**Kick-off: light work-class ROV**

Inspection contractors working on harbour walls, dam gates and moorings want a tethered, all-electric underwater vehicle that can see, find its way and do small jobs by hand. We will build 20 a year.

**What it must do**
- Work in sea water to 300 m, sealed to IP68.
- Push at least 180 N ahead, and 90 N sideways and vertically, in still water.
- Send two live video pictures from black water. The view must reach from straight down to 60° up, and 40° to either side.
- Grip lines and handles up to 60 mm thick on upright structures, hold 2 kg, and reach 100 mm beyond its own bow.
- Carry 9 kg of customer equipment.
- If power or tether fails, rise by itself with at least 1 kg of spare buoyancy, and be findable.

**Limits**
- Deck cradle: 1.3 m long, 0.95 m wide, 1.0 m high, bend restrictor included.
- No more than 115 kg in air, ready to dive.
- Lifting load 2.7 kN on one 10 mm shackle; tether pull 2 kN.
- The boards must come out on deck without removing the buoyancy.

**What is given**
- Supply: 300 V DC at the surface, 1,200 W at the vehicle.
- Tether: 360 m long, 16.5 mm thick, three 1.5 mm² cores and four screened pairs. Its potted termination has an M24x1.5 thread.
- Scanning sonar: 56 mm head on four M3 screws, 65 mm circle. It needs a clear view ahead and to both sides.

We turn, mill, weld, bend tube and sheet, rout, print and assemble electronics. Our suppliers cast, forge, mould, extrude, cut gears, grind, anodise and make circuit boards.

## Design

**What 300 m and 1,200 W decide**

At 300 m the sea presses with 1,025 × 9.81 × 300 = 3.0 MPa. Every dry housing must bear that, with its windows and shaft seals. The tether's two power cores have about 8.4 Ω, so at 4.5 A they lose 38 V. A 200 to 400 V converter accepts the remaining 262 V and makes 48 V.

Power limits the number of thrusters. Each takes 4.6 A at 48 V, or 221 W. Four take 883 W, lamps 100 W and the 24 V gear 96 W: 1,079 W, or about 1,170 W with 8 per cent converter loss. Four angled thrusters plus a vertical one would push harder ahead and sideways, but the fifth brings the total to 1,300 W before losses. I use two for surge and yaw, one across and one vertical.

**A frame that can be pulled and lifted**

The tether pulls on the middle of a square stern tube, 30 x 30 x 3 mm, spanning 570 mm. As a pinned beam it sees 2,000 × 570 / 4 = 285 N m, about 117 MPa. Welded 6061 yields at roughly 100 MPa beside the weld, so aluminium fails here. The frame is 316 stainless: bent side hoops of 30 x 1.5 mm tube, with sawn, notched or folded crossbars.

The lifting bail's two 10 mm legs pass through the float into two 60 x 30 x 2 mm box crossbars. At 2.7 kN each bar carries 1,350 N, about 75 MPa at its spacer hole. The same legs clamp the float.

**Buoyancy high, weight low**

Sealed aluminium tubes could float the vehicle, but a 170 mm tube with an 8 mm wall weighs 0.48 kg per litre displaced, before its caps. Rigid foam weighs 0.21 kg. The main float is four routed layers, glued and painted; two turned side floats also act as fenders. Electronics, power can and steel trim weights lie low. I estimate the buoyancy centre 175 mm above the mass centre. Two kilograms in the jaws, 630 mm ahead of the vertical thruster, then tips the vehicle about 4°.

The vertical thruster stands in a 200 mm well through the float. Motor and saddle cover 22 per cent, which leaves 1.2 times the nozzle's bore open.

**Thrusters whose seals don't feel the depth**

A dry motor would put 3 MPa across a seal turning at 1,500 rpm. I fill the motor with oil instead. A spring, piston and rolling diaphragm keep the oil 0.24 to 0.39 bar above the sea, so the carbon face seal bears no more than that at any depth.

The motor gives 1.2 N m at 1,500 rpm, or 188 W. An ideal ducted propeller in a 162 mm bore would make about 144 N from that; I estimate 110 N. Ball bearings take the thrust both ways against shoulders. Housings are turned 6061. Propellers and nozzles are sintered nylon: at 80 a year, in two hands, a mould isn't worth making.

**A head that looks down and up**

Fixed cameras would need several housings to cover the view. I hang one panning drum under the bow, with a tilting yoke carrying two cameras and four lamps. A fifth lamp hangs from the equipment bar.

- **Tilt:** if the whole 4.6 kg yoke hung at the camera axes, 110 mm from the shaft, it would ask 5 N m. The actuator is rated at 16 N m and has a brake.
- **Pan:** the axis is vertical, so it works only against water and seal drag. A 5.4 N m actuator turns it, and pins stop it at 45° each way.

The sea pushes the 25 mm pan shaft inward with 1.5 kN, which a shoulder passes to the actuator's own bearing.

**An arm for upright work**

A shoulder and elbow would reach the seabed, but add two sealed joints that must hold weight. The customer works on upright structures, so one vertical slew axis, a wrist and jaws are enough. Slew uses the pan rotator again.

The jaw screw is M6x1 and locks itself. Its 1,000 N peak, shared by two jaws with 12.5 mm levers, gives 500 × 12.5 / 90 = 69 N at each tip. The open claws pass 76 mm.

**Dry housings and stray current**

The electronics pod is a 170 mm tube with an 8 mm wall: 3.0 × 170 / 16 = 32 MPa. Its caps are 16 mm thick where the ports are; the narrowest web, beside the power port, sees about 125 MPa. 6061-T6 yields at about 240 MPa and carries both.

Aluminium beside stainless corrodes in sea water. Plastic cradles, pads and sleeves separate most housings from the frame. Zincs protect them, and serrated washers bond caps to bodies.

**Processes for twenty a year**

Nothing needs a mould or die. Round housings are turned, with bolt circles drilled afterwards. Brackets are milled and folded; most clamps are milled from plate. Motors, actuators, seals, valves, sonar, camera modules and underwater connectors are bought.

**Cables and oil**

The tether's termination drops into a slotted anchor, so its conductors carry no pull. It plugs into an oil-filled junction box; from there 300 V goes to the can, and data to the pod. Each thruster, wing and arm cable has its own plug at the pod. One slack loop on each side crosses pan and tilt. A self-powered acoustic beacon has its transducer on a mast above the float.

**Building and opening it**

The frame is welded and passivated first. Thrusters, can, junction box, head and arm follow, then pod, weights, column, equipment bar and bumper. Floats and cables come last. For service the pod slides out to starboard after its plugs, the cable clips on its band, that side's weights and the cradle screws come off. Those screws enter from below, so the skids should stand on blocks.

**Check against the brief**

- **Depth and IP68:** the tube and cap stresses allow 300 m; the windows' stress, with creep in the acrylic, has yet to be worked out. The complete vehicle is to be tested under pressure.
- **Size:** met against 1,300 x 950 x 1,000 mm. It is 824 mm wide and 864 mm high. Length is 1,116 mm with the head level, and at most about 1,195 mm, with the head raised and turned fully aside.
- **Mass:** met on estimate. The rated figure is 91 kg, but 102 litres displaced with 1.6 kg spare means about 103 kg with oil and cables. I hold the larger figure against 115 kg.
- **Thrust:** to be tested. I expect 220 N ahead and 110 N on the other axes.
- **Power:** not shown at rated thrust: about 30 W is spare before the boards' own losses, which must be worked out. Four peaks of 7 A would take 1,344 W at once, so the drive board must hold the thrusters to 18.4 A together, or less; that limit has yet to be shown.
- **Lift and tether pull:** met at 75 and 117 MPa in the bars that carry them, and about 156 MPa in the stern uprights, taken as pinned; 316 yields at about 205 MPa.
- **Spare buoyancy:** met near the surface with empty jaws, at an estimated 1.6 kg, to be trimmed in a tank. At 300 m the foam may lose only 0.6 litres to pressure and soaking; its supplier must give the loss. In a dam's fresh water the vehicle is 1 kg too heavy, so two trim weights must come off. Missed with 2 kg of steel in the jaws: it weighs about 1.75 kg in water, and the jaws stay locked without power. One trim weight must come off before such a job. Missed too when the jaws grip a fixed line or handle, because they then hold the vehicle down. Before release, a battery must be added that opens them when power or tether fails, and the claws must let a level handle go: the lower one's inner face turns in by 50° at its tip, so 15.5° of swing leaves it hooked under the handle. The battery's size, place and switching, and a linkage or claw shape that frees the handle, have yet to be worked out; the model has neither. The beacon makes the vehicle findable under water only: afloat, its transducer stands in air. A self-powered flashing light must be added.
- **Equipment:** met. Seven steel weights of about 1.8 kg make room for 9 kg.
- **View:** met: the head tilts 100° down and 70° up, and turns 45° each way. At 90° down the lower deck hides about half the picture, but at 70° the wide lens still sees straight down ahead of it. Each picture has its own tether pair, to be tested over 360 m and in black water.
- **Grip and reach:** met. Even with the jaws open, the tips reach 183 mm past the bumper's clamp and 147 mm past raised cameras that face ahead. A lamp comes closest, with the head raised and turned fully aside. A forearm 30 mm shorter would load the slew gear and the clamp less, but would reach only about 75 mm past that lamp; this one makes 75 + 30 = 105 mm. The arm stows pointing across the bow and 20° aft, because at 35° its open claws, when turned level, would strike the power can. Two kilograms should sit in the claws' bow, because friction at the tips barely holds it.
- **Sonar:** not yet clear ahead and to the sides: 5 mm guard wires ring the head, and two legs stand exactly abeam. The legs must move aft, and the rings' echoes be measured. The float hides much of the view aft.
- **Boards:** met; the float stays on.

These weak spots stay open:
- Raised cameras stand about 45 mm ahead of the bumper, and a lamp about 90 mm when the head is also turned fully aside. The bumper must come forward, and the reach be worked out again.
- Tilt has no hard stops, only its encoder; it needs pins like the pan's.
- The arm sweeps one level arc and can't work on a flat seabed, which the brief doesn't ask.
- A 110 N sideways pull at the tips puts 29 N m on the slew gear, above its 19 N m peak, so pilots must pull along the arm until a larger rotator takes the size 17 gear. The same pull downward could open the arm's clamp, which must be made taller.
- The arm's clamp, the sonar column's foot, the equipment bar, and the power can's tube and plate have only anodising between them and the stainless steel that they touch. The can's earth wire joins it to the frame as well, so the can relies on its anodising and its zinc, whose life must be worked out. The others need plastic liners and sleeves.

design.py (build123d, millimetres) builds the pieces and their assembly, and ends with product, the parts list, where each made piece names the folder of its shop programs. Its other words: bodies: what moves as one, the first standing still; joins: how the copies of a body hold; joints: a tree, each at 0 in the pose drawn; stops: copies that meet at the end of a range; loops: pins that close a linkage; couples: gears, screws, belts and cables; order: each copy with the way it comes from, and how far; show: about six seconds of the product at work; along: threaded on before the wire is fixed; carries: the load of its use; yearly: how many are made in a year; spec: the ratings, loads, sizes and flows of such a product; drives: what moves each axis; tools: tool points with their payload; balances: it walks, flies, swims or balances; harnesses: wires and cables with their ends, holds and runs, cut to length. Part 1 of 5:

FILE: design.py
"""Tethered electric ROV: welded tube frame, foam float, four ducted thrusters, pan and tilt head, sonar column and tool arm."""

import math
from functools import cache

from build123d import *


# x runs to port, y aft and z up; the front uprights stand at y = 0.
X, Y, Z = Vector(1, 0, 0), Vector(0, 1, 0), Vector(0, 0, 1)
UP, DOWN = (Align.CENTER, Align.CENTER, Align.MIN), (Align.CENTER, Align.CENTER, Align.MAX)

# Fits, threads and seal grooves
slip, tight, lead_in, clamp_gap, end_float = 0.05, 0.01, 0.5, 1, 0.2
pitch_of = {2: 0.4, 3: 0.5, 4: 0.7, 5: 0.8, 6: 1, 8: 1.25, 10: 1.5, 12: 1.75}
clearance_of = {2: 2.4, 3: 3.4, 4: 4.5, 5: 5.5, 6: 6.6, 8: 9, 10: 11}
cord, groove_depth, groove_width, seal_lead, lead_slope = 2, 1.5, 2.8, 0.8, 2.75  # ISO 3601 radial gland with its 20 degree lead-in
seal_w, seal_gap = 4, 0.3  # the sea presses each rotary seal on a shoulder this close to its shaft
small_port, port, power_port, tether_port = 10, 16, 20, 24  # M10x1, M16x1.5, M20x1.5 and M24x1.5 ports
thin_cable, thick_cable, power_cable, tether_d = 5, 10, 13, 16.5
anode_h, button_d, button_h = 14, 20, 10  # each aluminium housing has a zinc of its own
large_button, small_button, small_button_sunk, small_button_land = (button_d, 5, 6), (12, 4, 4), 1.5, 3.5  # diameter, thread, stud
serrated_t = 0.5  # these washers bite through the anodising, and bond each cap to its housing

# Frame
tube_d, tube_wall, bend_r = 30, 1.5, 60
side_x, frame_length, skid_z, rail_z = 285, 790, 15, 485
drain_d, drain_y = 5, 340
post_d, post_y, cope_ear = 25, 272, 9
stern_w, stern_wall, stern_r, stern_ear, stern_z = 30, 3, 4.5, 8, 215
hoop_y, hoop_knee_x, hoop_sweep, hoop_r, hoop_short = 55, 130, 30, 150, 4
channel_t, channel_h, channel_w, channel_length, channel_cope = 2.5, 25, 60, 580, 7
deck_z = skid_z + tube_d / 2 + channel_h - channel_cope
beam_h, beam_wall, beam_r, access_d = 30, 2, 4, 9.5
beam_z = rail_z - tube_d / 2 - beam_h + channel_cope
deck_y, deck_w = 160, 180
pod_bar_ys, beam_ys = (470, 700), (200, 480, 655)
chin_t, chin_lip, chin_half, chin_rear = 8, 20, 262, 166
chin_bolt_xs = (-220, -75, 75, 220)
tie_hole, tie_pitch, wing_tie_x, trunk_tie_x, hose_tie_xs, hose_y = 5.5, 14, 120, 235, (-155, 120), 226  # cable tie holes
anchor_t, anchor_w, anchor_depth, anchor_top, anchor_y, tether_z = 6, 76, 32, 24, frame_length + 13, 262

# Bumper and equipment bar
bumper_d, bumper_wall, bumper_x, bumper_y, bumper_z = 16, 1.5, 314, -135, 678
knee_y, knee_z, ankle_y = -75, 540, -10
socket_d, socket_wall, socket_y, socket_length, socket_bolt_y = 20, 1.5, 15, 90, 60
socket_z = rail_z + (tube_d + socket_d) / 2
brace_d, brace_wall, brace_top_x, brace_drop = 12, 1.5, 172, 116
grip_x, grip_length, grip_w, grip_h, grip_t, grip_pitch, grip_rib = 80, 66, 20, 50, 13, 34, 5
upstand_t, upstand_w = 4, 26
bar_y, bar_z, bar_h, bar_depth, bar_t, bar_half = 7, 596, 36, 29, 4, 308
bar_spare_xs, bar_spare_pitch, bar_clip_x, bar_clip_lean = (-180, -85, 85, 180), 12, 227, 20
rail_t, rail_y, rail_x = 15, 25, 56
long_rail, long_rail_h, long_rail_step, rail_slot_pitch = 152, 36, (20, 14), 28
short_rail, short_rail_h, short_rail_step = 76, 28, (20, 7)
long_rail_screws, short_rail_screws = (18, 134), (14, 54)
hanger_t, hanger_w, hanger_pitch, hanger_bend = 5, 48, 24, 28

# Float: closed-cell rigid SAN buoyancy foam of 210 kg/m3, bought as blocks that are pressure-tested for 300 m
float_z, slab_t, shoulder_t, float_top = beam_z + beam_h, 72, 84, 788  # four glued layers, for the router's reach
float_shoulder = float_z + 2 * slab_t
# The tail is short and full, so that the buoyancy lies over the mass centre.
float_half, float_nose, float_widest, float_tail, bow_fullness, tail_fullness = 264, 78, 285, 590, 2.8, 5
crown_half, crown_nose, crown_tail = 134, 168, 555
well_d, well_edge_r = 200, 12
bail_d, bail_out, float_washer_d, float_washer_t = 10, 18, 44, 4
bail_knee, bail_apex, bail_r, spacer_tube, web_t, web_z, shackle_d, shackle_z = 28, 52, 20, (16, 2.5), 6, 6, 14, 30
mast_spot, mast_hole, mast_spigot, mast_foot_d, mast_h, transducer_h = (-60, 524), 25, 30, 44, 36, 40  # of the beacon

# Side floats, of the same foam
side_float_d, side_float_x, side_float_length = 110, 357, 390
stay_d, stay_y, stay_r, stay_dip, float_nose_d, stay_sink_d = 10, 90, 20, 11, 32, 28
stay_sunk, stay_hole_depth, stay_out, stay_thread, rail_spacer, collar_d, collar_t = 100, 105, 15, 22, 36, 22, 3

# Thrusters, along their shafts from the back of the housing
motor_d, motor_length, motor_bore, motor_room, motor_pcd, motor_waist = 76, 120, 60, 56, 68, 74
oil_room, rear_seat, stator_z, stator_length, front_seat, port_z, port_flat = 32, 36, 56, 44, 108, 23, 35.5
lead_hole, lead_pcd, lead_z, oil_plug_zs, button_z = 8, 40, 46, (port_z, 50), 38
tail_flange, tail_pilot, tail_pilot_z, tail_end, tail_tip_d = 126, 58, 138, 160, 34
seal_room, seal_head, seal_seat, seal_z = 26, 22.5, (23, 6.6), 140  # EN 12756 mechanical seal for a 12 mm shaft
oil_way_d, oil_way_pcd, oil_way_lean, oil_way_length = 3, 50, 25, 33
nose_flange, nose_d, nose_length, nose_r = 6, 59, 42, 22
diaphragm_d, diaphragm_bore, diaphragm_land, diaphragm_t, diaphragm_seat = 60, 50, 56, 1.5, 2.7
# From where it is drawn the piston goes 7 mm in (12 ml) and 5 out (9 ml); its spring holds the 0.1 l of oil 0.24 to 0.39 bar over the sea.
piston_d, piston_h, piston_z, piston_crown, piston_back = 44, 18, 5, 4, 5
spring_d, spring_wire, spring_coils, spring_free, spring_fitted = 24, 2, 6, 64, 38
hub_z, hub_end, drive_pin_z, shaft_end = 162, 195, 165.5, 209
propeller_d, propeller_pitch, blades, blade_z = 159, 128, 4, 181
blade_rows = ((10, 24, 6), (34, 42, 5), (58, 56, 4), (82, 66, 3))  # radius, chord, thickness
nozzle_bore, nozzle_d, nozzle_z, nozzle_end, strut_t, nozzle_sleeve, nozzle_boss = 162, 190, 150, 220, 5, 7, 12
saddle_t, saddle_h, saddle_z, saddle_wall, saddle_stem, saddle_ear, saddle_edge_r, saddle_blend = 30, 110, 90, 5, 10, 20, 4, 4.5
clamp_pattern, foot_pattern, saddle_foot, pad_t, foot_sleeve_t = (88, 12), (40, 12), (52, 10), 2, 1.5
surge_x, lateral_x = 170, 40
thrust_z = beam_z - saddle_h
well_y = beam_ys[1] - channel_w / 2 - saddle_h

# Electronics pod
pod_d, pod_bore, pod_length, pod_pcd, pod_y, pod_z = 170, 154, 350, 162, 410, 150
lid_t, pod_spigot, pod_cord, pod_groove, pod_lead, pod_recess_d, pod_recess = 10, 12, 3.5, (2.75, 4.7), 1.1, 134, 6
socket_r, socket_angles, depth_port, pod_anode_y, pod_button_y = 52, (26, 58, 90, 122, 154, -26, -58, -122, -154), 22, 42, -8
tray_t, tray_w, tray_length, tray_foot_w, tray_foot_h, tray_screw = 2, 132, 320, 50, 22, (15, 14)
tray_flange, tray_ear_x, tray_ear_w, tray_relief, guide_bore, guide_t = 12, 50, 20, 8, 88, 10
board_w, board_length, board_t, board_y, standoff_h = 120, 220, 1.6, 180, 8
board_pitch = {"control": (110, 210), "drive": (110, 186)}
channel_xs, peg_y, peg_pitch = (40.1, -41.6, -18.6, 17.1), -103.3, 12.6  # pegs of the thrusters' Mini-Fit headers
cradle_w, cradle_t, cradle_top, cradle_foot_x, band_t, liner_t, band_screw_x = 224, 20, 10, 70, 1.5, 1.5, 101
weight_w, weight_t, weight_length, weight_x, weight_pitch, weight_fore, weight_stacks = 120, 20, 95, 180, 60, 40, (5, 2)

# Gear on the lower deck
can_d, can_bore, can_length, can_pcd, can_spigot, can_x, can_y = 140, 124, 164, 132, 8, -15, 160
can_ports, can_valve = ((28, 28), (0, -36)), (36, -10)  # aft, up
converter_pitch, converter_sockets, earth_spot = 96, ((20, 5), (-8, -5)), (-32, 22)
base_t, base_x, base_w, base_length = 6, -40, 184, 172
can_z = deck_z + base_t + can_d / 2
ubolt_d, ubolt_pitch, ubolt_out = 5, 108, 18
comp_x, comp_y, comp_d, comp_foot_d, comp_foot_h, comp_pitch = -220, 125, 78, 72, 40, 48
beacon_x, beacon_y, beacon_d, beacon_length, cup_d, cup_h, cup_floor, cup_pitch = -162, 160, 32, 155, 48, 56, 18, 24
box_x, box_y, box_w, box_h, box_depth, box_wall, box_floor, box_lid_t, box_pitch = 195, 158, 136, 172, 62, 20, 14, 12, 96
box_port_x, box_ports = 33, {"tether": -40, "earth": -9, "power": 18, "data": 44}
earth_bar, earth_ys, earth_post_d, earth_post_h, earth_post_flats, earth_ring_z, deck_earth_y = (112, 35, 10), (-20, 31), 12, 12, (10, 6), -7, 238
box_threads, box_thread = {"tether": tether_port, "earth": 8, "power": port, "data": port}, box_wall + earth_bar[2]
box_oil_ports = {"hose": 33, "relief": 11, "fill": -11, "bleed": -33}
box_r, box_cord, box_groove, box_land, box_edge, insert_hole, box_insert = 9, 3, (2.3, 4), 2.5, 7.5, 5.9, (6.5, 8)
strip_spot, strip_pitch, strip_ways, strip_way, strip_w = (-8, -6), 66, 13, 4.2, 22

# Hollow-shaft actuators with size 14 and size 17 strain wave gears: diameter, length, bore
small_actuator, large_actuator = (70, 60, 18), (80, 64, 20)
actuator_flange, actuator_pilot, actuator_nose, actuator_step, actuator_rim = 14, 7, 14, 20, 6

# Rotator of pan and arm slew, downward from the face that it hangs by
rot_d, rot_bore, rot_pcd, rot_lid, rot_spigot, rot_ledge, rot_body, rot_boss, rot_h = 94, 72, 84, 6, 8, 37, 48, 58, 64
rot_pilot, rot_flange_t, rot_collar_t, rot_pattern = 16, 5, 10, (60, 30)
rot_cup_d, rot_cup_h, rot_dome_d, rot_top, rot_roof, rot_port_r, clock_hole = 66, 16, 54, 40, 8, 12, 7.5  # upward
flutes, flute_d, flute_depth, flute_h = 12, 10, 2, 18
rot_button_angle, rot_button_z = 68, -18
wire_way, shaft_flat, shaft_thread, shaft_nut_h = 8, 7.5, 14, 7
shaft_seat = rot_ledge + actuator_nose
actuator_top = small_actuator[1] - shaft_seat
pan_swing, slew_swing, stop_r, stop_d, stop_groove, stop_depth, stop_start = 45, 170, 39.5, 6, 7, 4, 50

# Column and sonar
head_y, head_plate_t, head_plate_w = -30, 6, 110
flange_d, flange_t, flange_pcd, flange_recess, flange_seat = 134, 18, 112, 7, 2
flange_neck_d, flange_top, neck_screw_z = 84, 32, 26
liner_d, isolator_d, isolator_t = 70, 7, 1.5  # keep the aluminium head off the steel plate
column_d, column_bore, column_pcd, column_top = 72, 58, 65, 700
column_seams, window_z, window_size, window_r = (539, 581, 661), 549, (56, 44), 10  # the window takes a finger and thumb to the pan plug
flange_z = rail_z + head_plate_t / 2
column_z = flange_z + flange_t - flange_seat
sonar_d, sonar_collar, sonar_head, sonar_cap_h = 56, 8, 35, 33
guard_wire, guard_d, guard_zs, guard_r, guard_arc = 5, 105, (736, 774), 12, 359.5
guard_x = guard_d / 2 + guard_wire - 0.04  # the wires sink into each other at the welds

# Instrument pods and high lamp under the bar
bottle_x, bottle_drop, bottle_rise, bottle_d, bottle_length, bottle_bore, bottle_floor = 135, 42, 8, 56, 106, 44, 12
bottle_cap_d, bottle_cap_h, bottle_thread, bottle_grooves = 64, 24, 48, (8, 18, 28)
bottle_spigot, bottle_ring_z, bottle_lead = 24, 18, 1.25  # the O-ring's ramp starts at the thread's bore
vent_seat = (6.5, 0.75)  # for the O-ring under the vent screw
high_lamp_x, high_lamp_drop, high_lamp_dip = -227, 58, 10

# Tilt drum
tilt_z, tilt_pose = 348, 20
drum_d, drum_bore, drum_length, drum_pcd, drum_flat, drum_spigot, drum_button_rise, drum_button_sunk = 130, 100, 160, 117, 61, 8, 15, 2
pan_z = tilt_z + drum_flat + rot_h
spacer_d, spacer_t = 100, rail_z - head_plate_t / 2 - pan_z
drum_room = drum_length / 2 - drum_spigot
tilt_shaft_d, tilt_journal, cheek_x, tilt_hub_d, tilt_hub_t, tilt_hub_pcd = 20, 17, 101, 50, 10, 36
carrier_t, carrier_h, carrier_pcd = 6, 21, 48
key_w, key_length, key_depth, key_x = 6, 25, 3.5, -47.5  # DIN 6885 A

# Yoke, lamps and cameras, from the tilt axis with the head level
cheek_t, cheek_r, cheek_front, cheek_top = 5, 7, -45, 64
wing_y, wing_end, wing_top, wing_root, wing_bottom, wing_tie = 30, 184, 43, -54, -76, (174, -16)
shelf_z, shelf_end, shelf_lip = -71, 70, 30
lamp_x, lamp_zs, lamp_screw_pitch = 147, (18, -51), 35
lamp_d, lamp_length, lamp_bore, lamp_floor, lamp_flange_d, lamp_flange_t, glass_d, glass_t, hood_pcd = 46, 63, 26, 10, 62, 4, 32, 6, 54
hood_side, hood_length, hood_r = 68, 40, 15
camera_x, camera_pitch, camera_y, camera_z = -10, 92, 19, -108
camera_d, camera_length, camera_bore, camera_floor, camera_thread, window_d, window_t, bezel_length, bezel_lip = 56, 96, 34, 12, 52, 44, 10, 18, 4
bezel_bore, camera_button = 40, 18  # the port is 1.29 times its opening, and bears 9 MPa on its seat at 300 m
clip_t, clip_w, clip_ys, camera_waist = 16, 124, (-28, 6), 54
clip_h = shelf_z - cheek_t - camera_z

# Tool arm
arm_offset, arm_bearing, arm_stow, slew_z = 80, 22, 20, 204  # stowed further aft, the open claws would strike the power can
arm_clamp_t, arm_clamp_w, arm_clamp_pitch, arm_cap_h = 16, 60, 44, 28
knuckle_d, arm_side, knuckle_flat, knuckle_floor, arm_bore, arm_screw_pitch, arm_screw_sunk = 94, 62, 35, -35, 50, 50, 80
motor_plate_z, motor_plate_t, motor_screw_sunk, plate_screw, forearm_end, knuckle_button = 90, 7, 2.5, (20, 5), 148, 35
gearmotor_d, gearmotor_pcd, gearmotor_shaft, wrist_motor_length, jaw_motor_length = 22, 17, 6, 90, 81
module, pinion_teeth, wrist_teeth, gear_w, gear_hub_d, backlash = 1, 18, 28, 10, 12, 0.1
spindle_d, spindle_seat, bush_d, bush_length, wrist_seal_d, wrist_offset = 15, 14, 18, 10, 24, 9.5
pinion_offset, pinion_pin_z, pinion_bush = wrist_offset - module * (pinion_teeth + wrist_teeth) / 2, 103, (10, 12, 6)
screw_bearing, screw_collar, screw_end, tang = (10, 18, 5.5), 2, 131, (3, 2.5, 6.5)  # tang: width, start, end
plate_seat = motor_plate_z + motor_plate_t
spindle_z = plate_seat + 2 * screw_bearing[2] + screw_collar
gear_floor, hand_z = spindle_z + gear_w + 1.1, forearm_end + 0.5
index_r, index_angle, index_d, index_length, index_end, magnet_size = 20.5, -35, 6.5, 30, 145, (4, 3)
cover_t, cover_z, cover_length, cover_top, cover_lip, cover_screw = 2, 118, 56, -3, 14, (-13, 28)
hand_d, hand_w, hand_end, hand_slot_z, rod_d, rod_head_d = 48, 24, 185, 163, 10, 20
rod_z, rod_ring_z, rod_head_z, rod_end, rod_slot = 116, 146, 160, 182, 16
forearm_ring, forearm_groove = (53, 1.5), (2.1, 1.15)  # face seal: bore and cord; width and depth
jaw_t, jaw_play, jaw_pivot_x, jaw_pivot_z, jaw_pin_x, jaw_length, jaw_swing = 8, 0.4, 17, 176, 4.5, 90, (-12, 15.5)
grip_shut, grip_open = ((jaw_pivot_x - jaw_pin_x) * math.tan(math.radians(angle)) for angle in jaw_swing)  # open, the claws pass 76 mm


def at(origin, z=Z, x=None):
    """The place whose z and x axes point these ways."""
    return Plane(origin, x_dir=x, z_dir=z).location


def ring(pcd, count, z=0, start=0, flip=False):
    """Places on a bolt circle; flipped ones look down."""
    return [Rot(0, 0, start + 360 * k / count) * Pos(pcd / 2, 0, z) * Rot(180 * flip, 0, 0) for k in range(count)]


def pair(pitch, z=0, start=0, flip=False):
    return ring(pitch, 2, z, start, flip)


def corners(size, z=0):
    return [Pos(i * size[0] / 2, j * size[1] / 2, z) for i in (-1, 1) for j in (-1, 1)]


def section(*steps):
    """Half section of a round piece from (diameter, z) corners; a third number chamfers that corner."""
    spots, points = [Vector(s[0] / 2, s[1]) for s in steps], []
    for k, (step, spot) in enumerate(zip(steps, spots)):
        beside = (spots[k - 1], spots[(k + 1) % len(spots)])
        points += [spot + (other - spot).normalized() * step[2] for other in beside] if len(step) > 2 else [spot]
    with BuildSketch(Plane.XZ) as sketch:
        Polygon(*points, align=None)
    return sketch.sketch


def groove(d, root, start, end):
    """The four corners of a groove in a half section."""
    return (d, start), (root, start), (root, end), (d, end)


def ramp(bore, mouth, inward, lead=seal_lead):
    """The two corners of the lead-in for an O-ring, from a bore's mouth inward."""
    return (bore + 2 * lead, mouth), (bore, mouth + inward * lead * lead_slope)


def folded(plane, points, thickness, radius):
    """Section of folded sheet about its middle line."""
    with BuildSketch(plane) as sketch:
        with BuildLine():
            FilletPolyline(*points, radius=radius + thickness / 2)
        trace(line_width=thickness)
    return sketch.sketch


def centre_line(points, radius):
    with BuildLine() as line:
        FilletPolyline(*points, radius=radius)
    return line.wire()


def tube_end(path, d, wall=0):
    """Section of a tube or rod at the start of its centre line."""
    with BuildSketch(Plane(path @ 0, z_dir=path % 0)) as sketch:
        Circle(d / 2)
        if wall:
            Circle(d / 2 - wall, mode=Mode.SUBTRACT)
    return sketch.sketch


def hexagon(across_flats, z=0):
    with BuildSketch(Plane.XY.offset(z)) as sketch:
        RegularPolygon(across_flats / 2, 6, major_radius=False)
    return sketch.sketch


def involute_teeth(teeth):
    """Spur gear outline, 20 degree pressure angle, with a tooth on +x."""
    pitch_r, pressure = module * teeth / 2, math.radians(20)
    base, root, tip = pitch_r * math.cos(pressure), pitch_r - 1.25 * module, pitch_r + module
    unwound = lambda r: math.tan(math.acos(base / r)) - math.acos(base / r)
    half = lambda r: (math.pi * module / 2 - backlash) / (2 * pitch_r) + unwound(pitch_r) - unwound(max(r, base))
    spot = lambda r, k, side: Vector(r, 0).rotate(Axis.Z, 360 * k / teeth + side * math.degrees(half(r)))
    radii = [base + (tip - base) * f for f in (0, 0.15, 0.4, 0.7, 1)]
    with BuildSketch() as sketch:
        with BuildLine():
            for k in range(teeth):
                for side in (-1, 1):
                    Line(spot(root, k, side), spot(base, k, side))
                    Spline(*[spot(r, k, side) for r in radii])
                RadiusArc(spot(tip, k, -1), spot(tip, k, 1), -tip)
                RadiusArc(spot(root, k, 1), spot(root, k + 1, -1), -root)
        make_face()
    return sketch.sketch


def drilled(places, d, depth):
    """Plain holes down each place's z axis."""
    with Locations(*places):
        Cylinder(d / 2, depth, align=DOWN, mode=Mode.SUBTRACT)


def cross_drilled(places, d, length):
    """Holes that run both ways along each place's z axis."""
    with Locations(*places):
        Cylinder(d / 2, length, mode=Mode.SUBTRACT)


def tapped(places, d, depth):
    """Blind threads, with the tap drill three pitches deeper."""
    drilled(places, d, depth)
    drilled(places, round(d - pitch_of[d], 1), depth + 3 * pitch_of[d])


def bevelled(place, d):
    """The lead-in that lets an O-ring into a bore."""
    with Locations(place):
        Cone(d / 2, d / 2 + seal_lead, seal_lead, align=DOWN, mode=Mode.SUBTRACT)


def button_seat(place, sunk=0, size=large_button):
    """The thread of a button anode, in a spot face where the wall is round; both are left bare."""
    d, stud, length = size
    if sunk:
        drilled([place], d + 2, sunk)
    tapped([place * Pos(0, 0, -sunk)], stud, length + 1)


def hoop_at(x):
    """Where the bow hoop's centre line lies at x."""
    return hoop_y + max(abs(x) - hoop_knee_x, 0) * math.tan(math.radians(hoop_sweep))


# Frame

side_hoop_points = [(0, frame_length / 2, skid_z), (0, 0, skid_z), (0, 0, rail_z), (0, frame_length / 2, rail_z)]
hoop_end_x = side_x - hoop_short
bow_hoop_points = [(x, hoop_at(x), 0) for x in (-hoop_end_x, -hoop_knee_x, hoop_knee_x, hoop_end_x)]
bumper_leg = [(side_x, socket_y + socket_length, socket_z), (side_x, ankle_y, socket_z), (bumper_x, knee_y, knee_z), (bumper_x, bumper_y, bumper_z)]
bumper_points = [(-x, y, z) for x, y, z in bumper_leg] + bumper_leg[::-1]
bumper_slope = Vector(0, bumper_y - knee_y, bumper_z - knee_z).normalized()
brace_angle = math.degrees(math.atan2(brace_drop, bumper_x - brace_top_x))
brace_length = math.hypot(brace_drop, bumper_x - brace_top_x)
bail_half = (beam_ys[1] - beam_ys[0]) / 2
bail_foot = beam_z - bail_out - float_top
bail_points = [(0, -bail_half, bail_foot), (0, -bail_half, bail_knee), (0, 0, bail_apex), (0, bail_half, bail_knee), (0, bail_half, bail_foot)]
guard_leg_points = [(0, head_y, guard_zs[1] + guard_wire), (0, head_y, bar_z), (0, bar_y + 12, bar_z)]


def make_side_hoop():
    path = centre_line(side_hoop_points, bend_r)
    with BuildPart() as part:
        sweep(tube_end(path, tube_d, tube_wall), path)
        cross_drilled([at((0, drain_y, z), X) for z in (skid_z, rail_z)], drain_d, 2 * tube_d)
        cross_drilled([at((0, stay_y, rail_z), X)], spacer_tube[0] + 0.2, 2 * tube_d)
    return part.part


def make_side_post():
    """Runs along x, notched at both ends to fit between skid and rail."""
    span = rail_z - skid_z
    with BuildPart() as part:
        with BuildSketch(Plane.YZ):
            Circle(post_d / 2)
            Circle(post_d / 2 - tube_wall, mode=Mode.SUBTRACT)
        extrude(amount=span / 2 - cope_ear, both=True)
        cross_drilled(pair(span), tube_d, 2 * post_d)
        cross_drilled(pair(span - 3 * tube_d), drain_d, 2 * post_d)
    return part.part


def box_section(width, height, wall, radius):
    with BuildSketch(Plane.YZ) as sketch:
        RectangleRounded(width, height, radius)
        RectangleRounded(width - 2 * wall, height - 2 * wall, radius - wall, mode=Mode.SUBTRACT)
    return sketch.sketch


def make_stern_tube():
    """Takes the tether's pull: under 125 MPa at 2 kN, twice the vehicle's weight."""
    with BuildPart() as part:
        extrude(box_section(stern_w, stern_w, stern_wall, stern_r), side_x - stern_ear, both=True)
        cross_drilled(pair(2 * side_x), tube_d, 2 * stern_w)
        cross_drilled(pair(2 * side_x - 3 * tube_d), drain_d, 2 * stern_w)
    return part.part


def make_bow_hoop():
    path = centre_line(bow_hoop_points, hoop_r)
    with BuildPart() as part:
        sweep(tube_end(path, tube_d, tube_wall), path)
        cross_drilled([at((x, hoop_at(x), 0), Y) for x in (-side_x, side_x)], tube_d + 0.2, 4 * tube_d)
        cross_drilled([Pos(x, hoop_at(x)) for x in chin_bolt_xs], clearance_of[5], 2 * tube_d)
    return part.part


def channel(width):
    """A folded crossbar, web on z = 0 and flanges down, scalloped to sit on the side frames."""
    edge, web = (width - channel_t) / 2, -channel_t / 2
    with BuildPart() as part:
        extrude(folded(Plane.YZ, [(-edge, -channel_h), (-edge, web), (edge, web), (edge, -channel_h)], channel_t, channel_t), channel_length / 2, both=True)
        cross_drilled([at((x, 0, skid_z - deck_z), Y) for x in (-side_x, side_x)], tube_d, 2 * width)
    return part.part


ubolt_legs = [Pos(can_x, can_y) * p for p in corners((ubolt_pitch, can_d + ubolt_d))]
deck_screws = [*(Pos(comp_x, comp_y) * p for p in pair(comp_pitch)), *(Pos(beacon_x, beacon_y) * p for p in pair(cup_pitch)),
               *(Pos(box_x + box_depth / 2, box_y) * p for p in pair(box_pitch, start=90))]
deck_earth = Pos(box_x + box_port_x, deck_earth_y)


def make_deck():
    with BuildPart() as part:
        add(channel(deck_w))
        drilled([Pos(0, -deck_y) * p for p in ubolt_legs + deck_screws], clearance_of[5], channel_t)
        drilled([Pos(0, -deck_y) * deck_earth], clearance_of[4], channel_t)
        drilled([Pos(x, hose_y - deck_y) * p for x in hose_tie_xs for p in pair(tie_pitch, start=90)], tie_hole, channel_t)
    return part.part


def make_pod_crossbar():
    with BuildPart() as part:
        add(channel(channel_w))
        drilled(pair(2 * cradle_foot_x) + [side * p for side in pair(2 * weight_x) for p in pair(weight_pitch)], clearance_of[6], channel_t)
    return part.part


def make_top_crossbar():
    """A box tube, 80 MPa in a lift at 3 g. All three have all the holes; the spare ones drain."""
    feet = [(at((x, 0, -beam_h / 2), -Z, along), beam_h) for x, along in ((-surge_x, X), (surge_x, X), (lateral_x, Y))] + [(at((0, -channel_w / 2, 0), -Y, X), channel_w)]
    with BuildPart() as part:
        extrude(box_section(channel_w, beam_h, beam_wall, beam_r), channel_length / 2, both=True)
        cross_drilled([at((x, 0, rail_z - beam_z - beam_h / 2), Y) for x in (-side_x, side_x)], tube_d, 2 * channel_w)
        cross_drilled([Pos(0, 0)], spacer_tube[0] + 0.2, 2 * beam_h)
        for foot, across in feet:
            drilled([foot * p for p in corners(foot_pattern)], clearance_of[5], beam_wall)
            drilled([foot * p for p in corners(foot_pattern, beam_wall - across)], access_d, beam_wall)
        cross_drilled([Pos(x, 0) * p for x in (-wing_tie_x, wing_tie_x, trunk_tie_x) for p in pair(tie_pitch)], tie_hole, 2 * beam_h)
    return part.part


def make_head_plate():
    with BuildPart() as part:
        with BuildSketch():
            Circle(flange_d / 2)
            Rectangle(head_plate_w, hoop_y - tube_d / 2 - head_y, align=(Align.CENTER, Align.MIN))
            Circle(liner_d / 2 + 0.2, mode=Mode.SUBTRACT)
        extrude(amount=head_plate_t)
        drilled(ring(rot_pcd, 4, head_plate_t), isolator_d, head_plate_t)
        drilled(ring(flange_pcd, 4, head_plate_t, 45), 5, head_plate_t)
    return part.part


def make_tether_anchor():
    """A channel that stands on the stern tube; with its grip drawn back, the tether lifts out through the slot."""
    edge, foot = (anchor_w - anchor_t) / 2, stern_z + stern_w / 2 - tether_z
    with BuildPart() as part:
        middle = [(-edge, anchor_depth), (-edge, anchor_t / 2), (edge, anchor_t / 2), (edge, anchor_depth)]
        extrude(folded(Plane.XZ.offset(-foot), middle, anchor_t, 2 * anchor_t), anchor_top - foot, dir=Y)
        chamfer(part.edges().filter_by(Axis.X).group_by(Axis.Z)[-1], anchor_t)  # the flanges' corners clear the pod
        with BuildSketch():
            Circle(tether_port / 2 + 0.25)
            Rectangle(tether_d + 1.5, anchor_top, align=(Align.CENTER, Align.MIN))
        extrude(amount=anchor_t, mode=Mode.SUBTRACT)
    return part.part


def make_bumper_socket():
    with BuildPart() as part:
        Cylinder(socket_d / 2, socket_length, align=UP)
        Hole(socket_d / 2 - socket_wall)
        cross_drilled([at((0, 0, socket_bolt_y - socket_y), X)], clearance_of[5], 2 * socket_d)
    return part.part


def make_bar_upstand():
    rise = bar_z - socket_z
    with BuildPart() as part:
        with BuildSketch():
            Circle(upstand_w / 2)
            Rectangle(upstand_w, rise + 10, align=(Align.CENTER, Align.MIN))
        extrude(amount=upstand_t)
        Hole(socket_d / 2 - socket_wall)
        drilled([Pos(0, rise, upstand_t)], clearance_of[5], upstand_t)
    return part.part


def make_bumper():
    path = centre_line(bumper_points, bend_r)
    with BuildPart() as part:
        sweep(tube_end(path, bumper_d, bumper_wall), path)
        cross_drilled([at((x, socket_bolt_y, socket_z), X) for x in (-side_x, side_x)], clearance_of[5], 2 * bumper_d)
    return part.part


def make_brace():
    """Runs along x from the bumper's top rail to its leg, notched to both."""
    with BuildPart() as part:
        with BuildSketch(Plane.YZ):
            Circle(brace_d / 2)
            Circle(brace_d / 2 - brace_wall, mode=Mode.SUBTRACT)
        extrude(amount=brace_length)
        cross_drilled([at((0, 0, 0), X.rotate(Axis.Z, brace_angle)), at((brace_length, 0, 0), Y.rotate(Axis.Z, brace_angle))], bumper_d, 4 * bumper_d)
        cross_drilled([Pos(brace_length - 2 * bumper_d, 0)], 3, 2 * brace_d)  # vent
    return part.part


def make_bumper_clamp():
    """Half of the accessory clamp on the top rail; the tube runs along x."""
    with BuildPart() as part:
        with BuildSketch():
            SlotOverall(grip_h, grip_w, rotation=90)
        extrude(amount=grip_t)
        Cylinder(bumper_d / 2 + 3, grip_length, rotation=(0, 90, 0))
        with GridLocations(grip_length - 3 * grip_rib, 0, 2, 1):
            Cylinder(bumper_d / 2 + 4.5, grip_rib, rotation=(0, 90, 0))
        Cylinder(bumper_d / 2, grip_length, rotation=(0, 90, 0), mode=Mode.SUBTRACT)
        split(bisect_by=Plane.XY.offset(clamp_gap / 2))
        drilled(pair(grip_pitch, grip_t, 90), clearance_of[5], grip_t)
    return part.part


hanger_xs = (-bottle_x, bottle_x, high_lamp_x)
hanger_bolt_xs = [x + side * hanger_pitch / 2 for x in hanger_xs for side in (-1, 1)]
rail_screw_xs = [-rail_x - x for x in long_rail_screws] + [rail_x + x for x in short_rail_screws]


def make_equipment_bar():
    """An angle with its face on y = 0 and its top flange pointing aft."""
    top = (bar_h - bar_t) / 2
    with BuildPart() as part:
        extrude(folded(Plane.YZ, [(bar_t / 2, -bar_h / 2), (bar_t / 2, top), (bar_depth, top)], bar_t, bar_t + 1), bar_half, both=True)
        drilled([at((x, 0, 0), -Y) for x in (-side_x, side_x, bar_clip_x, *hanger_bolt_xs)], clearance_of[5], bar_t)
        drilled([at((x, 0, 0), -Y) for x in (-guard_x, guard_x)], clearance_of[guard_wire], bar_t)
        drilled([at((x, 0, z), -Y) for x in bar_spare_xs for z in (1, 1 - bar_spare_pitch)], clearance_of[4], bar_t)
        drilled([Pos(x, rail_y - bar_y, bar_h / 2) for x in rail_screw_xs], clearance_of[4], bar_t)
    return part.part


def make_long_rail():
    """Slotted rail to which instruments are strapped."""
    step_x, step_y = long_rail - long_rail_step[0], long_rail_h - long_rail_step[1]
    with BuildPart() as part:
        with BuildSketch() as face:
            Polygon((0, 0), (long_rail, 0), (long_rail, step_y), (step_x, step_y), (step_x, long_rail_h), (0, long_rail_h), align=None)
            fillet([v for v in face.vertices() if v.Y > 0], 3.5)
            with Locations((step_x - 2 * rail_slot_pitch, step_y + 3)), GridLocations(rail_slot_pitch, 0, 4, 1):
                SlotOverall(13, 6, mode=Mode.SUBTRACT)
        extrude(amount=rail_t / 2, both=True)
        tapped([at((x, 0, 0), -Y) for x in long_rail_screws], 4, 10)
    return part.part


def make_short_rail():
    step_x, step_y = short_rail - short_rail_step[0], short_rail_h - short_rail_step[1]
    with BuildPart() as part:
        with BuildSketch() as face:
            Polygon((0, 0), (short_rail, 0), (short_rail, short_rail_h / 2), (step_x, step_y), (step_x, short_rail_h), (0, short_rail_h), align=None)
            fillet([v for v in face.vertices() if v.Y > 0], 3.5)
        extrude(amount=rail_t / 2, both=True)
        tapped([at((x, 0, 0), -Y) for x in short_rail_screws], 4, 10)
    return part.part


def hanger_seat(drop, dip):
    """The seat on a hanger's lower leg, from the middle of the bar's face; its z looks ahead and dip degrees down."""
    return Pos(0, -hanger_t / 2, -hanger_bend) * Rot(dip, 0, 0) * at((0, -hanger_t / 2, -drop), -Y, X)


def hanger(drop, dip, hole):
    knee = Vector(-hanger_t / 2, -hanger_bend)
    seat = hanger_seat(drop, dip)
    with BuildPart() as part:
        line = [(knee.X, bar_h / 2 - 7), knee, knee + Vector(0, -drop - 18).rotate(Axis.Z, dip)]
        extrude(folded(Plane.YZ, line, hanger_t, hanger_t + 1), hanger_w / 2, both=True)
        drilled([at((0, -hanger_t, 0), -Y, X) * p for p in pair(hanger_pitch)], clearance_of[5], hanger_t)
        drilled([seat], hole, hanger_t)
        drilled([seat * p for p in pair(lamp_screw_pitch)], clearance_of[4], hanger_t)
    return part.part


def make_pod_hanger():
    return hanger(bottle_drop, -bottle_rise, small_port + 7)


def make_lamp_hanger():
    return hanger(high_lamp_drop, high_lamp_dip, port + 7)


def make_chin_plate():
    """Rubbing plate under the bow hoop and the float's nose."""
    with BuildPart() as part:
        with BuildSketch() as face:
            front = [(x, hoop_at(x) - chin_lip) for x in (-chin_half, -hoop_knee_x, hoop_knee_x, chin_half)]
            Polygon(*front, (chin_half, chin_rear), (-chin_half, chin_rear), align=None)
            fillet([v for v in face.vertices() if abs(v.X) == chin_half], 10)
            fillet(face.vertices().group_by(Axis.Y)[0], hoop_r + chin_lip)
        extrude(amount=chin_t)
        drilled([Pos(x, hoop_at(x), chin_t) for x in chin_bolt_xs], clearance_of[5], chin_t)
    return part.part


def make_trim_weight():
    """Stacked at the stern against the head, and more to starboard against the arm; turned round, it lies further aft."""
    with BuildPart() as part:
        Box(weight_length, weight_w, weight_t, align=UP)
        drilled([Pos(0, weight_fore) * p for p in pair(weight_pitch, weight_t)], clearance_of[6], weight_t)
    return part.part


# Float

float_holes = [Pos(0, y) for y in beam_ys[:2]]


def waterline(z, half, nose, tail):
    """The float's outline at one height: two full half ellipses."""
    points = []
    for turn in (math.radians(10 * k) for k in range(36)):
        length, fullness = (tail - float_widest, tail_fullness) if math.cos(turn) > 0 else (float_widest - nose, bow_fullness)
        x, y = math.sin(turn), math.cos(turn)
        reach = (abs(x) ** fullness + abs(y) ** fullness) ** (-1 / fullness)
        points.append((half * x * reach, float_widest + length * y * reach))
    with BuildSketch(Plane.XY.offset(z)) as sketch:
        with BuildLine():
            Spline(*points, points[0], tangents=(X, X))
        make_face()
    return sketch.sketch


@cache
def float_dome():
    """Elliptic shoulders and a flat crown."""
    turns = [math.radians(a) for a in (0, 6, 14, 24, 36, 48, 60, 72, 84)]
    rise = (float_top - float_shoulder) / math.sin(turns[-1])
    base, crown = Vector(float_half, float_nose, float_tail), Vector(crown_half, crown_nose, crown_tail)
    with BuildPart() as part:
        loft([waterline(float_shoulder + rise * math.sin(turn), *(base + (crown - base) * (1 - math.cos(turn)) / (1 - math.cos(turns[-1])))) for turn in turns])
    return part.part


def float_ways():
    """The thruster's well, and the holes for the bail and the beacon's lead."""
    cross_drilled([Pos(0, well_y)], well_d, 3 * float_top)
    cross_drilled(float_holes, bail_d + 2, 3 * float_top)
    cross_drilled([Pos(mast_spot)], mast_hole, 3 * float_top)


def well_mouths(part):
    return part.edges().filter_by(GeomType.CIRCLE).group_by(SortBy.RADIUS)[-1].sort_by(Axis.Z)


def make_float_slab():
    with BuildPart() as part:
        extrude(waterline(0, float_half, float_nose, float_tail), slab_t, dir=Z)
        float_ways()
    return part.part


def make_float_base():
    """The lowest layer, with the well's bell mouth."""
    with BuildPart() as part:
        add(make_float_slab())
        fillet(well_mouths(part)[0], well_edge_r)
    return part.part


def make_float_shoulder():
    with BuildPart() as part:
        add(float_dome())
        split(bisect_by=Plane.XY.offset(float_shoulder + shoulder_t), keep=Keep.BOTTOM)
        float_ways()
    return part.part


def make_float_crown():
    with BuildPart() as part:
        add(float_dome())
        split(bisect_by=Plane.XY.offset(float_shoulder + shoulder_t))
        float_ways()
        fillet(well_mouths(part)[-1], well_edge_r)
    return part.part


def make_lifting_bail():
    """Its legs also clamp the float on two crossbars."""
    path = centre_line(bail_points, bail_r)
    with BuildPart() as part:
        sweep(tube_end(path, bail_d), path)
    return part.part


def make_bail_web():
    """Fills the bail's arch and takes a 10 mm shackle; 41 MPa at twice the vehicle's weight."""
    with BuildPart() as part:
        with BuildSketch() as face:
            Polygon(*[(y, z) for _, y, z in bail_points[::-1]], align=None)
            offset(amount=-bail_d / 2, kind=Kind.INTERSECTION)
            fillet([v for v in face.vertices() if v.Y > 0], bail_r - bail_d / 2)
            split(bisect_by=Plane.ZX.offset(web_z))
        extrude(amount=web_t, dir=Z)
        drilled([Pos(0, shackle_z, web_t)], shackle_d, web_t)
    return part.part


def make_bail_spacer():
    """Welded through a crossbar, so that the bail's nut doesn't crush it."""
    return sleeve(spacer_tube[0] - 2 * spacer_tube[1], spacer_tube[0], beam_h)


def make_float_washer():
    return sleeve(bail_d + 0.3, float_washer_d, float_washer_t)


def make_beacon_mast():
    """Lifts the beacon's transducer over the foam and the bail, so that it sees the ship."""
    spigot, bore, thread_z = mast_hole - 0.4, port + 3, mast_h - connector_thread - 2
    return round_part((bore, -mast_spigot, lead_in), (spigot, -mast_spigot, lead_in), (spigot, 0), (mast_foot_d, 0), (mast_foot_d, 4), (beacon_d, 10), (beacon_d, mast_h, lead_in),
                      (port, mast_h), (port, thread_z), (bore, thread_z))


stay_x, stay_reach = side_float_x - side_x, (frame_length - side_float_length) / 2 - stay_y
stay_points = [(-rail_spacer / 2 - stay_out, 0, 0), (stay_x, 0, 0), (stay_x, stay_reach / math.cos(math.radians(stay_dip)) + stay_sunk, 0)]
side_float_z = rail_z - stay_reach * math.tan(math.radians(stay_dip))
stay_mouths = [at(end * side_float_length / 2 * Z, (end * Z).rotate(Axis.X, -end * stay_dip)) * Pos(0, 0, 3) for end in (1, -1)]


def side_float_blank():
    with BuildPart() as part:
        Cylinder(side_float_d / 2, side_float_length)
        fillet(part.edges().filter_by(GeomType.CIRCLE), (side_float_d - float_nose_d) / 2)
    return part.part


def make_side_float():
    """Fender and outboard buoyancy, 28 N; it is shut in between two stays that slope down into its noses."""
    with BuildPart() as part:
        add(side_float_blank())
        with Locations(*stay_mouths):
            CounterSinkHole(stay_d / 2 + 0.1, stay_sink_d / 2, stay_hole_depth, 90)
    return part.part


def make_float_stay():
    path = centre_line(stay_points, stay_r)
    with BuildPart() as part:
        sweep(tube_end(path, stay_d), path)
    return part.part


def make_stay_collar():
    return sleeve(stay_d + 0.3, collar_d, collar_t)


def make_rail_spacer():
    """Welded through a side rail, so that the stay's nut doesn't crush it."""
    return sleeve(spacer_tube[0] - 2 * spacer_tube[1], spacer_tube[0], rail_spacer)


# Thrusters

def make_thruster_housing():
    """The stator's leads come through the bearing wall, and are spliced to the cable's cores outside the open back."""
    bearing_z, half = rear_seat + 8, saddle_t / 2 + 0.1
    with BuildPart() as part:
        revolve(section((diaphragm_bore, -diaphragm_t, 0.3), (diaphragm_land, -diaphragm_t, 0.3), (diaphragm_land, 0), (motor_d, 0, lead_in),
                        *groove(motor_d, motor_waist, saddle_z - half, saddle_z + half), (motor_d, motor_length, lead_in), *ramp(motor_bore, motor_length, -1), (motor_bore, stator_z),
                        (motor_room, stator_z), (motor_room, bearing_z), (26, bearing_z, lead_in), (26, rear_seat - end_float), (22, rear_seat - end_float), (22, oil_room), (diaphragm_bore, oil_room)), Axis.Z)
        tapped(ring(motor_pcd, 4, motor_length, 45), 4, 12.5)
        tapped(ring(motor_pcd, 4, 0, 45, flip=True), 4, 9)
        drilled(ring(lead_pcd, 3, bearing_z, 60), lead_hole, bearing_z - oil_room)
        for side, z, d in ((X, port_z, port), *((-X, z, small_port) for z in oil_plug_zs)):
            mouth = at(side * motor_d / 2 + Z * z, side)
            drilled([mouth], d + 8, motor_d / 2 - port_flat)
            drilled([mouth], d, motor_d / 4)
        button_seat(at((0, motor_d / 2, button_z), Y), motor_d / 2 - port_flat)
    return part.part


oil_ways = [p * Rot(0, oil_way_lean, 0) for p in pair(oil_way_pcd, front_seat, flip=True)]


def thruster_tail_blank():
    """Its H7 seat slides over the two 6001 bearings on the shaft. Its shoulder takes the propeller's pull; the housing's, behind the 6000, takes the push."""
    spigot, seat_end, shoulder = motor_bore - slip, front_seat + 16, seal_z + seal_seat[1]
    return round_part((28, front_seat, lead_in), (spigot, front_seat, lead_in), *groove(spigot, motor_bore - 2 * groove_depth, front_seat + 4, front_seat + 4 + groove_width),
                      (spigot, motor_length), (motor_d, motor_length, lead_in), (motor_d, tail_flange, lead_in), (tail_pilot, tail_flange), (tail_pilot, tail_pilot_z), (tail_tip_d, tail_end),
                      (19, tail_end), (19, shoulder), (seal_seat[0], shoulder), *ramp(seal_seat[0], seal_z - 1, 1)[::-1], (seal_room, seal_z - 1), (seal_room, seat_end), (28, seat_end))


def make_thruster_tail():
    """Carries the thrust bearings and the seal's seat. Two ways fill and vent the seal's room from the motor's oil, so the seal bears 0.39 bar at most, at any depth."""
    with BuildPart() as part:
        add(thruster_tail_blank())
        cross_drilled(oil_ways, oil_way_d, 2 * oil_way_length)
        drilled(ring(motor_pcd, 4, tail_flange, 45), clearance_of[4], tail_flange - motor_length)
    return part.part


def make_thruster_nose():
    """Vented cover that traps the diaphragm's bead and seats the spring."""
    stop, seat = piston_h - piston_z + piston_back, spring_fitted + piston_crown - piston_z
    with BuildPart() as part:
        revolve(section((diaphragm_d + 0.4, 0), (motor_d, 0, lead_in), (motor_d, nose_flange, lead_in), (nose_d, nose_flange), (nose_d, nose_length), (10, nose_length), (10, seat),
                        (spring_d + 1, seat), (spring_d + 1, stop, lead_in), (diaphragm_bore, stop), (diaphragm_bore, diaphragm_seat, lead_in), (diaphragm_d + 0.4, diaphragm_seat)), Axis.Z)
        fillet(part.edges().filter_by(GeomType.CIRCLE).group_by(Axis.Z)[-1].sort_by(SortBy.RADIUS)[-1], nose_r)
        drilled(ring(motor_pcd, 4, nose_flange, 45), clearance_of[4], nose_flange)
    return part.part


def make_oil_piston():
    return round_part((0, 0), (piston_d, 0, 1), (piston_d, -piston_h, 1), (spring_d + 1, -piston_h, lead_in), (spring_d + 1, -piston_crown), (0, -piston_crown))


def make_oil_spring():
    return sleeve(spring_d - 2 * spring_wire, spring_d, spring_fitted)


def make_thruster_shaft():
    bearing_z, seat_end, thread_z = rear_seat + 8, front_seat + 16, hub_end - 0.4  # the washer stops here before it crushes the hub
    with BuildPart() as part:
        revolve(section((0, rear_seat), (10 + tight, rear_seat, lead_in), (10 + tight, bearing_z), (14, bearing_z), (14, stator_z - 4), (17, stator_z - 4), (17, stator_z),
                        (14 - slip, stator_z), (14 - slip, front_seat), (12 + tight, front_seat), (12 + tight, seat_end), (12 - slip, seat_end + 1), (12 - slip, hub_z, 0.3),
                        (10, hub_z), (10, thread_z), (8, thread_z), (8, shaft_end, 0.8), (0, shaft_end)), Axis.Z)
        cross_drilled([at((0, 0, drive_pin_z), X)], 3, 20)
    return part.part


def make_nozzle():
    """Kort nozzle on four struts. The tail's screws clamp through steel sleeves in its ring, so the nylon bears none of their preload."""
    inner, outer = nozzle_bore / 2, nozzle_d / 2
    with BuildPart() as part:
        with BuildSketch(Plane.XZ):
            with BuildLine():
                Polyline((inner, nozzle_z + 22), (inner, nozzle_end - 20), (inner + 2, nozzle_end), (inner + 4.5, nozzle_end), (outer, nozzle_z + 5))
                Spline((outer, nozzle_z + 5), (outer - 4, nozzle_z), (inner + 3, nozzle_z + 8), (inner, nozzle_z + 22), tangents=((0.1, -1), (0, 1)))
            make_face()
        revolve(axis=Axis.Z)
        with BuildSketch(Plane.XY.offset(tail_flange)):
            Circle(motor_d / 2)
            with PolarLocations(motor_pcd / 2, 4, 45):
                Circle(nozzle_boss / 2)
            Circle(tail_pilot / 2 + 0.2, mode=Mode.SUBTRACT)
        extrude(amount=tail_pilot_z - tail_flange)
        with BuildSketch(*[Plane.XZ.rotated((0, 0, 90 * k)) for k in range(4)]):
            Polygon((motor_d / 2 - 3, tail_flange), (inner + 8, nozzle_z + 2), (inner + 8, nozzle_z + 16), (motor_d / 2 - 3, tail_pilot_z), align=None)
        extrude(amount=strut_t / 2, both=True)
        drilled(ring(motor_pcd, 4, tail_pilot_z, 45), nozzle_sleeve + 0.2, tail_pilot_z - tail_flange)
    return part.part


@cache
def make_right_propeller():
    with BuildPart() as blade:
        for radius, chord, thickness in blade_rows:
            with BuildSketch(Plane.YZ.offset(radius)):
                with Locations((0, blade_z)):
                    Ellipse(chord / 2, thickness / 2, rotation=math.degrees(math.atan2(propeller_pitch, 2 * math.pi * radius)))
        loft()
        Cylinder(propeller_d / 2, shaft_end, rotation=(0, 0, 180), align=UP, mode=Mode.INTERSECT)
    with BuildPart() as part:
        revolve(section((0, hub_z), (tail_tip_d, hub_z), (tail_tip_d - 2, hub_end, 1), (0, hub_end)), Axis.Z)
        with PolarLocations(0, blades, 45):
            add(blade.part)
        Hole(5.1)
        with Locations((0, 0, drive_pin_z + 1.7)):
            Box(25, 3.2, 10, align=DOWN, mode=Mode.SUBTRACT)
    return part.part


def make_left_propeller():
    with BuildPart() as part:
        add(make_right_propeller())
        mirror(about=Plane.XZ, mode=Mode.REPLACE)
    return part.part


def saddle_outline():
    """Ring, ears, stem and foot of saddle and cap together. With the motor they cover 22 % of the well, which leaves 1.2 times the nozzle's bore open."""
    foot_y = saddle_h - pad_t
    with BuildSketch() as sketch:
        Circle(motor_waist / 2 + saddle_wall)
        Rectangle(clamp_pattern[0] + 12, 2 * saddle_ear)
        with Locations((0, foot_y)):
            Rectangle(saddle_stem, foot_y, align=(Align.CENTER, Align.MAX))
            Rectangle(*saddle_foot, align=(Align.CENTER, Align.MAX))
        fillet([v for v in sketch.vertices() if abs(v.X) < saddle_stem or math.hypot(v.X, v.Y) < clamp_pattern[0] / 2], saddle_blend)
    return sketch.sketch


def saddle_half(side):
    """Its bore and the housing's waist are left bare, so that the thruster's zinc protects it too."""
    with BuildPart() as part:
        extrude(saddle_outline(), saddle_t / 2, both=True)
        fillet([edge for edge in part.edges() if abs(edge.center().Z) > saddle_t / 2 - 1], saddle_edge_r)
        Hole(motor_waist / 2)
        split(bisect_by=Plane(side * clamp_gap / 2, z_dir=side))
    return part.part


def make_thruster_saddle():
    """A slim strut with rounded edges. Two rows of screws in its foot take the thrust's moment: 490 N a screw at the peak."""
    with BuildPart() as part:
        add(saddle_half(Y))
        tapped([at((0, clamp_gap / 2, 0), -Y, X) * p for p in corners(clamp_pattern)], 5, 12)
        drilled([at((0, saddle_h - pad_t, 0), Y, X) * p for p in corners(foot_pattern)], 4, saddle_foot[1])
    return part.part


def make_saddle_cap():
    with BuildPart() as part:
        add(saddle_half(-Y))
        cross_drilled([at((0, 0, 0), Y, X) * p for p in corners(clamp_pattern)], clearance_of[5], 2 * saddle_ear)
    return part.part


def make_saddle_pad():
    """With a sleeve on each screw, it keeps the aluminium saddle off the steel frame."""
    with BuildPart() as part:
        Box(saddle_foot[0], saddle_t - 2 * saddle_edge_r, pad_t, align=UP)
        drilled(corners(foot_pattern, pad_t), clearance_of[4], pad_t)
    return part.part


# Electronics pod, power can and the rest of the lower deck

pod_ports, pod_power_port = [Rot(0, 0, angle) * Pos(socket_r, 0) for angle in socket_angles], Pos(0, -socket_r)

def pressure_tube(d, bore, length, pcd, lead=seal_lead):
    """A tube from z = 0 with six tapped holes in each end."""
    with BuildPart() as part:
        revolve(section(*ramp(bore, 0, 1, lead)[::-1], (d, 0, lead_in), (d, length, lead_in), *ramp(bore, length, -1, lead)), Axis.Z)
        tapped(ring(pcd, 6, length, 30) + ring(pcd, 6, 0, 30, flip=True), 4, 9)
    return part.part


def end_cap(d, bore, pcd, spigot, inside, gland=(groove_depth, groove_width)):
    """A flange on z = 0 with a sealed spigot under it; inside runs from the outer face to the spigot's end."""
    fit, depth, width = bore - slip, *gland
    with BuildPart() as part:
        revolve(section((fit, -spigot, lead_in), *groove(fit, bore - 2 * depth, -(spigot + width) / 2, -(spigot - width) / 2), (fit, 0), (d, 0, lead_in), (d, lid_t, lead_in), *inside), Axis.Z)
        drilled(ring(pcd, 6, lid_t, 30), clearance_of[4], lid_t)
        drilled(pair(pcd, lid_t), 4, lid_t)  # two of its own screws jack it off in these threads
    return part.part


def make_pod_tube():
    return pressure_tube(pod_d, pod_bore, pod_length, pod_pcd, pod_lead)


def pod_cap():
    floor = pod_recess - pod_spigot
    return end_cap(pod_d, pod_bore, pod_pcd, pod_spigot, [(0, lid_t), (0, floor), (pod_recess_d, floor), (pod_recess_d, -pod_spigot)], pod_groove)


def make_pod_rear_cap():
    with BuildPart() as part:
        add(pod_cap())
        cross_drilled([Pos(0, 0)], small_port, 4 * lid_t)
        tapped([Pos(0, pod_anode_y, lid_t)], 6, 9.6)
    return part.part


def make_pod_front_cap():
    with BuildPart() as part:
        add(pod_cap())
        cross_drilled([pod_power_port], power_port, 4 * lid_t)
        cross_drilled([*pod_ports, Pos(0, depth_port)], port, 4 * lid_t)
        tapped([Pos(0, -tray_screw[1]) * p for p in pair(2 * tray_screw[0], pod_recess - pod_spigot, flip=True)], 4, 9.5)
        button_seat(Pos(0, pod_button_y, lid_t))
    return part.part


def board_holes(board):
    return [Pos(0, board_y) * p for p in corners(board_pitch[board])]


def make_board_tray():
    """Lies about z = 0 and runs aft from its foot on y = 0 to two ears for the guide; it screens the control board from the drives."""
    edge, end = (tray_w - tray_t) / 2, tray_length - tray_t / 2
    with BuildPart() as part:
        sides = [(-edge, -tray_flange), (-edge, 0), (edge, 0), (edge, -tray_flange)]
        extrude(folded(Plane.XZ.offset(-tray_relief), sides, tray_t, tray_t), tray_length - 2 * tray_relief, dir=Y)
        extrude(folded(Plane.YZ, [(tray_t / 2, -tray_foot_h), (tray_t / 2, 0), (board_y, 0)], tray_t, tray_t), tray_foot_w / 2, both=True)
        for x in (-tray_ear_x, tray_ear_x):
            extrude(folded(Plane.YZ.offset(x), [(end, -tray_foot_h), (end, 0), (board_y, 0)], tray_t, tray_t), tray_ear_w / 2, both=True)
        cross_drilled(board_holes("control") + board_holes("drive"), 4.2, 2 * tray_t)
        for y, x in ((tray_t / 2, tray_screw[0]), (end, tray_ear_x)):
            cross_drilled([at((0, y, -tray_screw[1]), Y, X) * p for p in pair(2 * x)], clearance_of[4], tray_t)
    return part.part


def make_tray_guide():
    """Carries the tray's far end in the bore, and leads the tube over the boards."""
    with BuildPart() as part:
        revolve(section((guide_bore, 0, 1), (pod_bore - 0.4, 0, 1), (pod_bore - 0.4, guide_t, 3), (guide_bore, guide_t, 1)), Axis.Z)
        drilled([Pos(0, tray_screw[1]) * p for p in pair(2 * tray_ear_x, guide_t)], clearance_of[4], guide_t)
    return part.part


def bare_board(board):
    with BuildPart() as part:
        Box(board_w, board_length, board_t, align=UP)
        drilled(corners(board_pitch[board], board_t), 3.2, board_t)
    return part.part


def make_control_board():
    return bare_board("control")


def make_drive_board():
    with BuildPart() as part:
        add(bare_board("drive"))
        drilled([Pos(x, peg_y) * p for x in channel_xs for p in pair(peg_pitch, board_t)], 3, board_t)
    return part.part


def make_pod_cradle():
    foot = deck_z - pod_z
    with BuildPart() as part:
        with BuildSketch():
            with Locations((0, foot)):
                Rectangle(cradle_w, -foot - cradle_top, align=(Align.CENTER, Align.MIN))
            Circle(pod_d / 2, mode=Mode.SUBTRACT)
        extrude(amount=cradle_t / 2, both=True)
        tapped([at((0, -cradle_top, 0), Y, X) * p for p in pair(2 * band_screw_x)], 5, 16)
        tapped([at((0, foot, 0), -Y, X) * p for p in pair(2 * cradle_foot_x)], 6, 19)
    return part.part


band_foot = clamp_gap - cradle_top


def make_pod_band():
    r, foot = (pod_d + band_t) / 2 + liner_t - 0.3, band_foot + band_t / 2
    with BuildPart() as part:
        with BuildSketch():
            with BuildLine():
                CenterArc((0, 0), r, 0, 180)
                for side in (-1, 1):
                    FilletPolyline((side * r, 0), (side * r, foot), (side * cradle_w / 2, foot), radius=2 + band_t / 2)
            trace(line_width=band_t)
        extrude(amount=cradle_t / 2, both=True)
        cross_drilled([at((0, foot, 0), Y, X) * p for p in pair(2 * band_screw_x)], clearance_of[5], 2 * band_t)
    return part.part


def make_can_tube():
    return pressure_tube(can_d, can_bore, can_length, can_pcd)


def can_cap():
    return end_cap(can_d, can_bore, can_pcd, can_spigot, [(0, lid_t), (0, -can_spigot)])


def make_can_base_cap():
    """The converter is screwed to it and sheds its heat through it."""
    with BuildPart() as part:
        add(can_cap())
        tapped(pair(converter_pitch, -can_spigot, flip=True), 4, 9)
        button_seat(Pos(0, 0, lid_t))
    return part.part
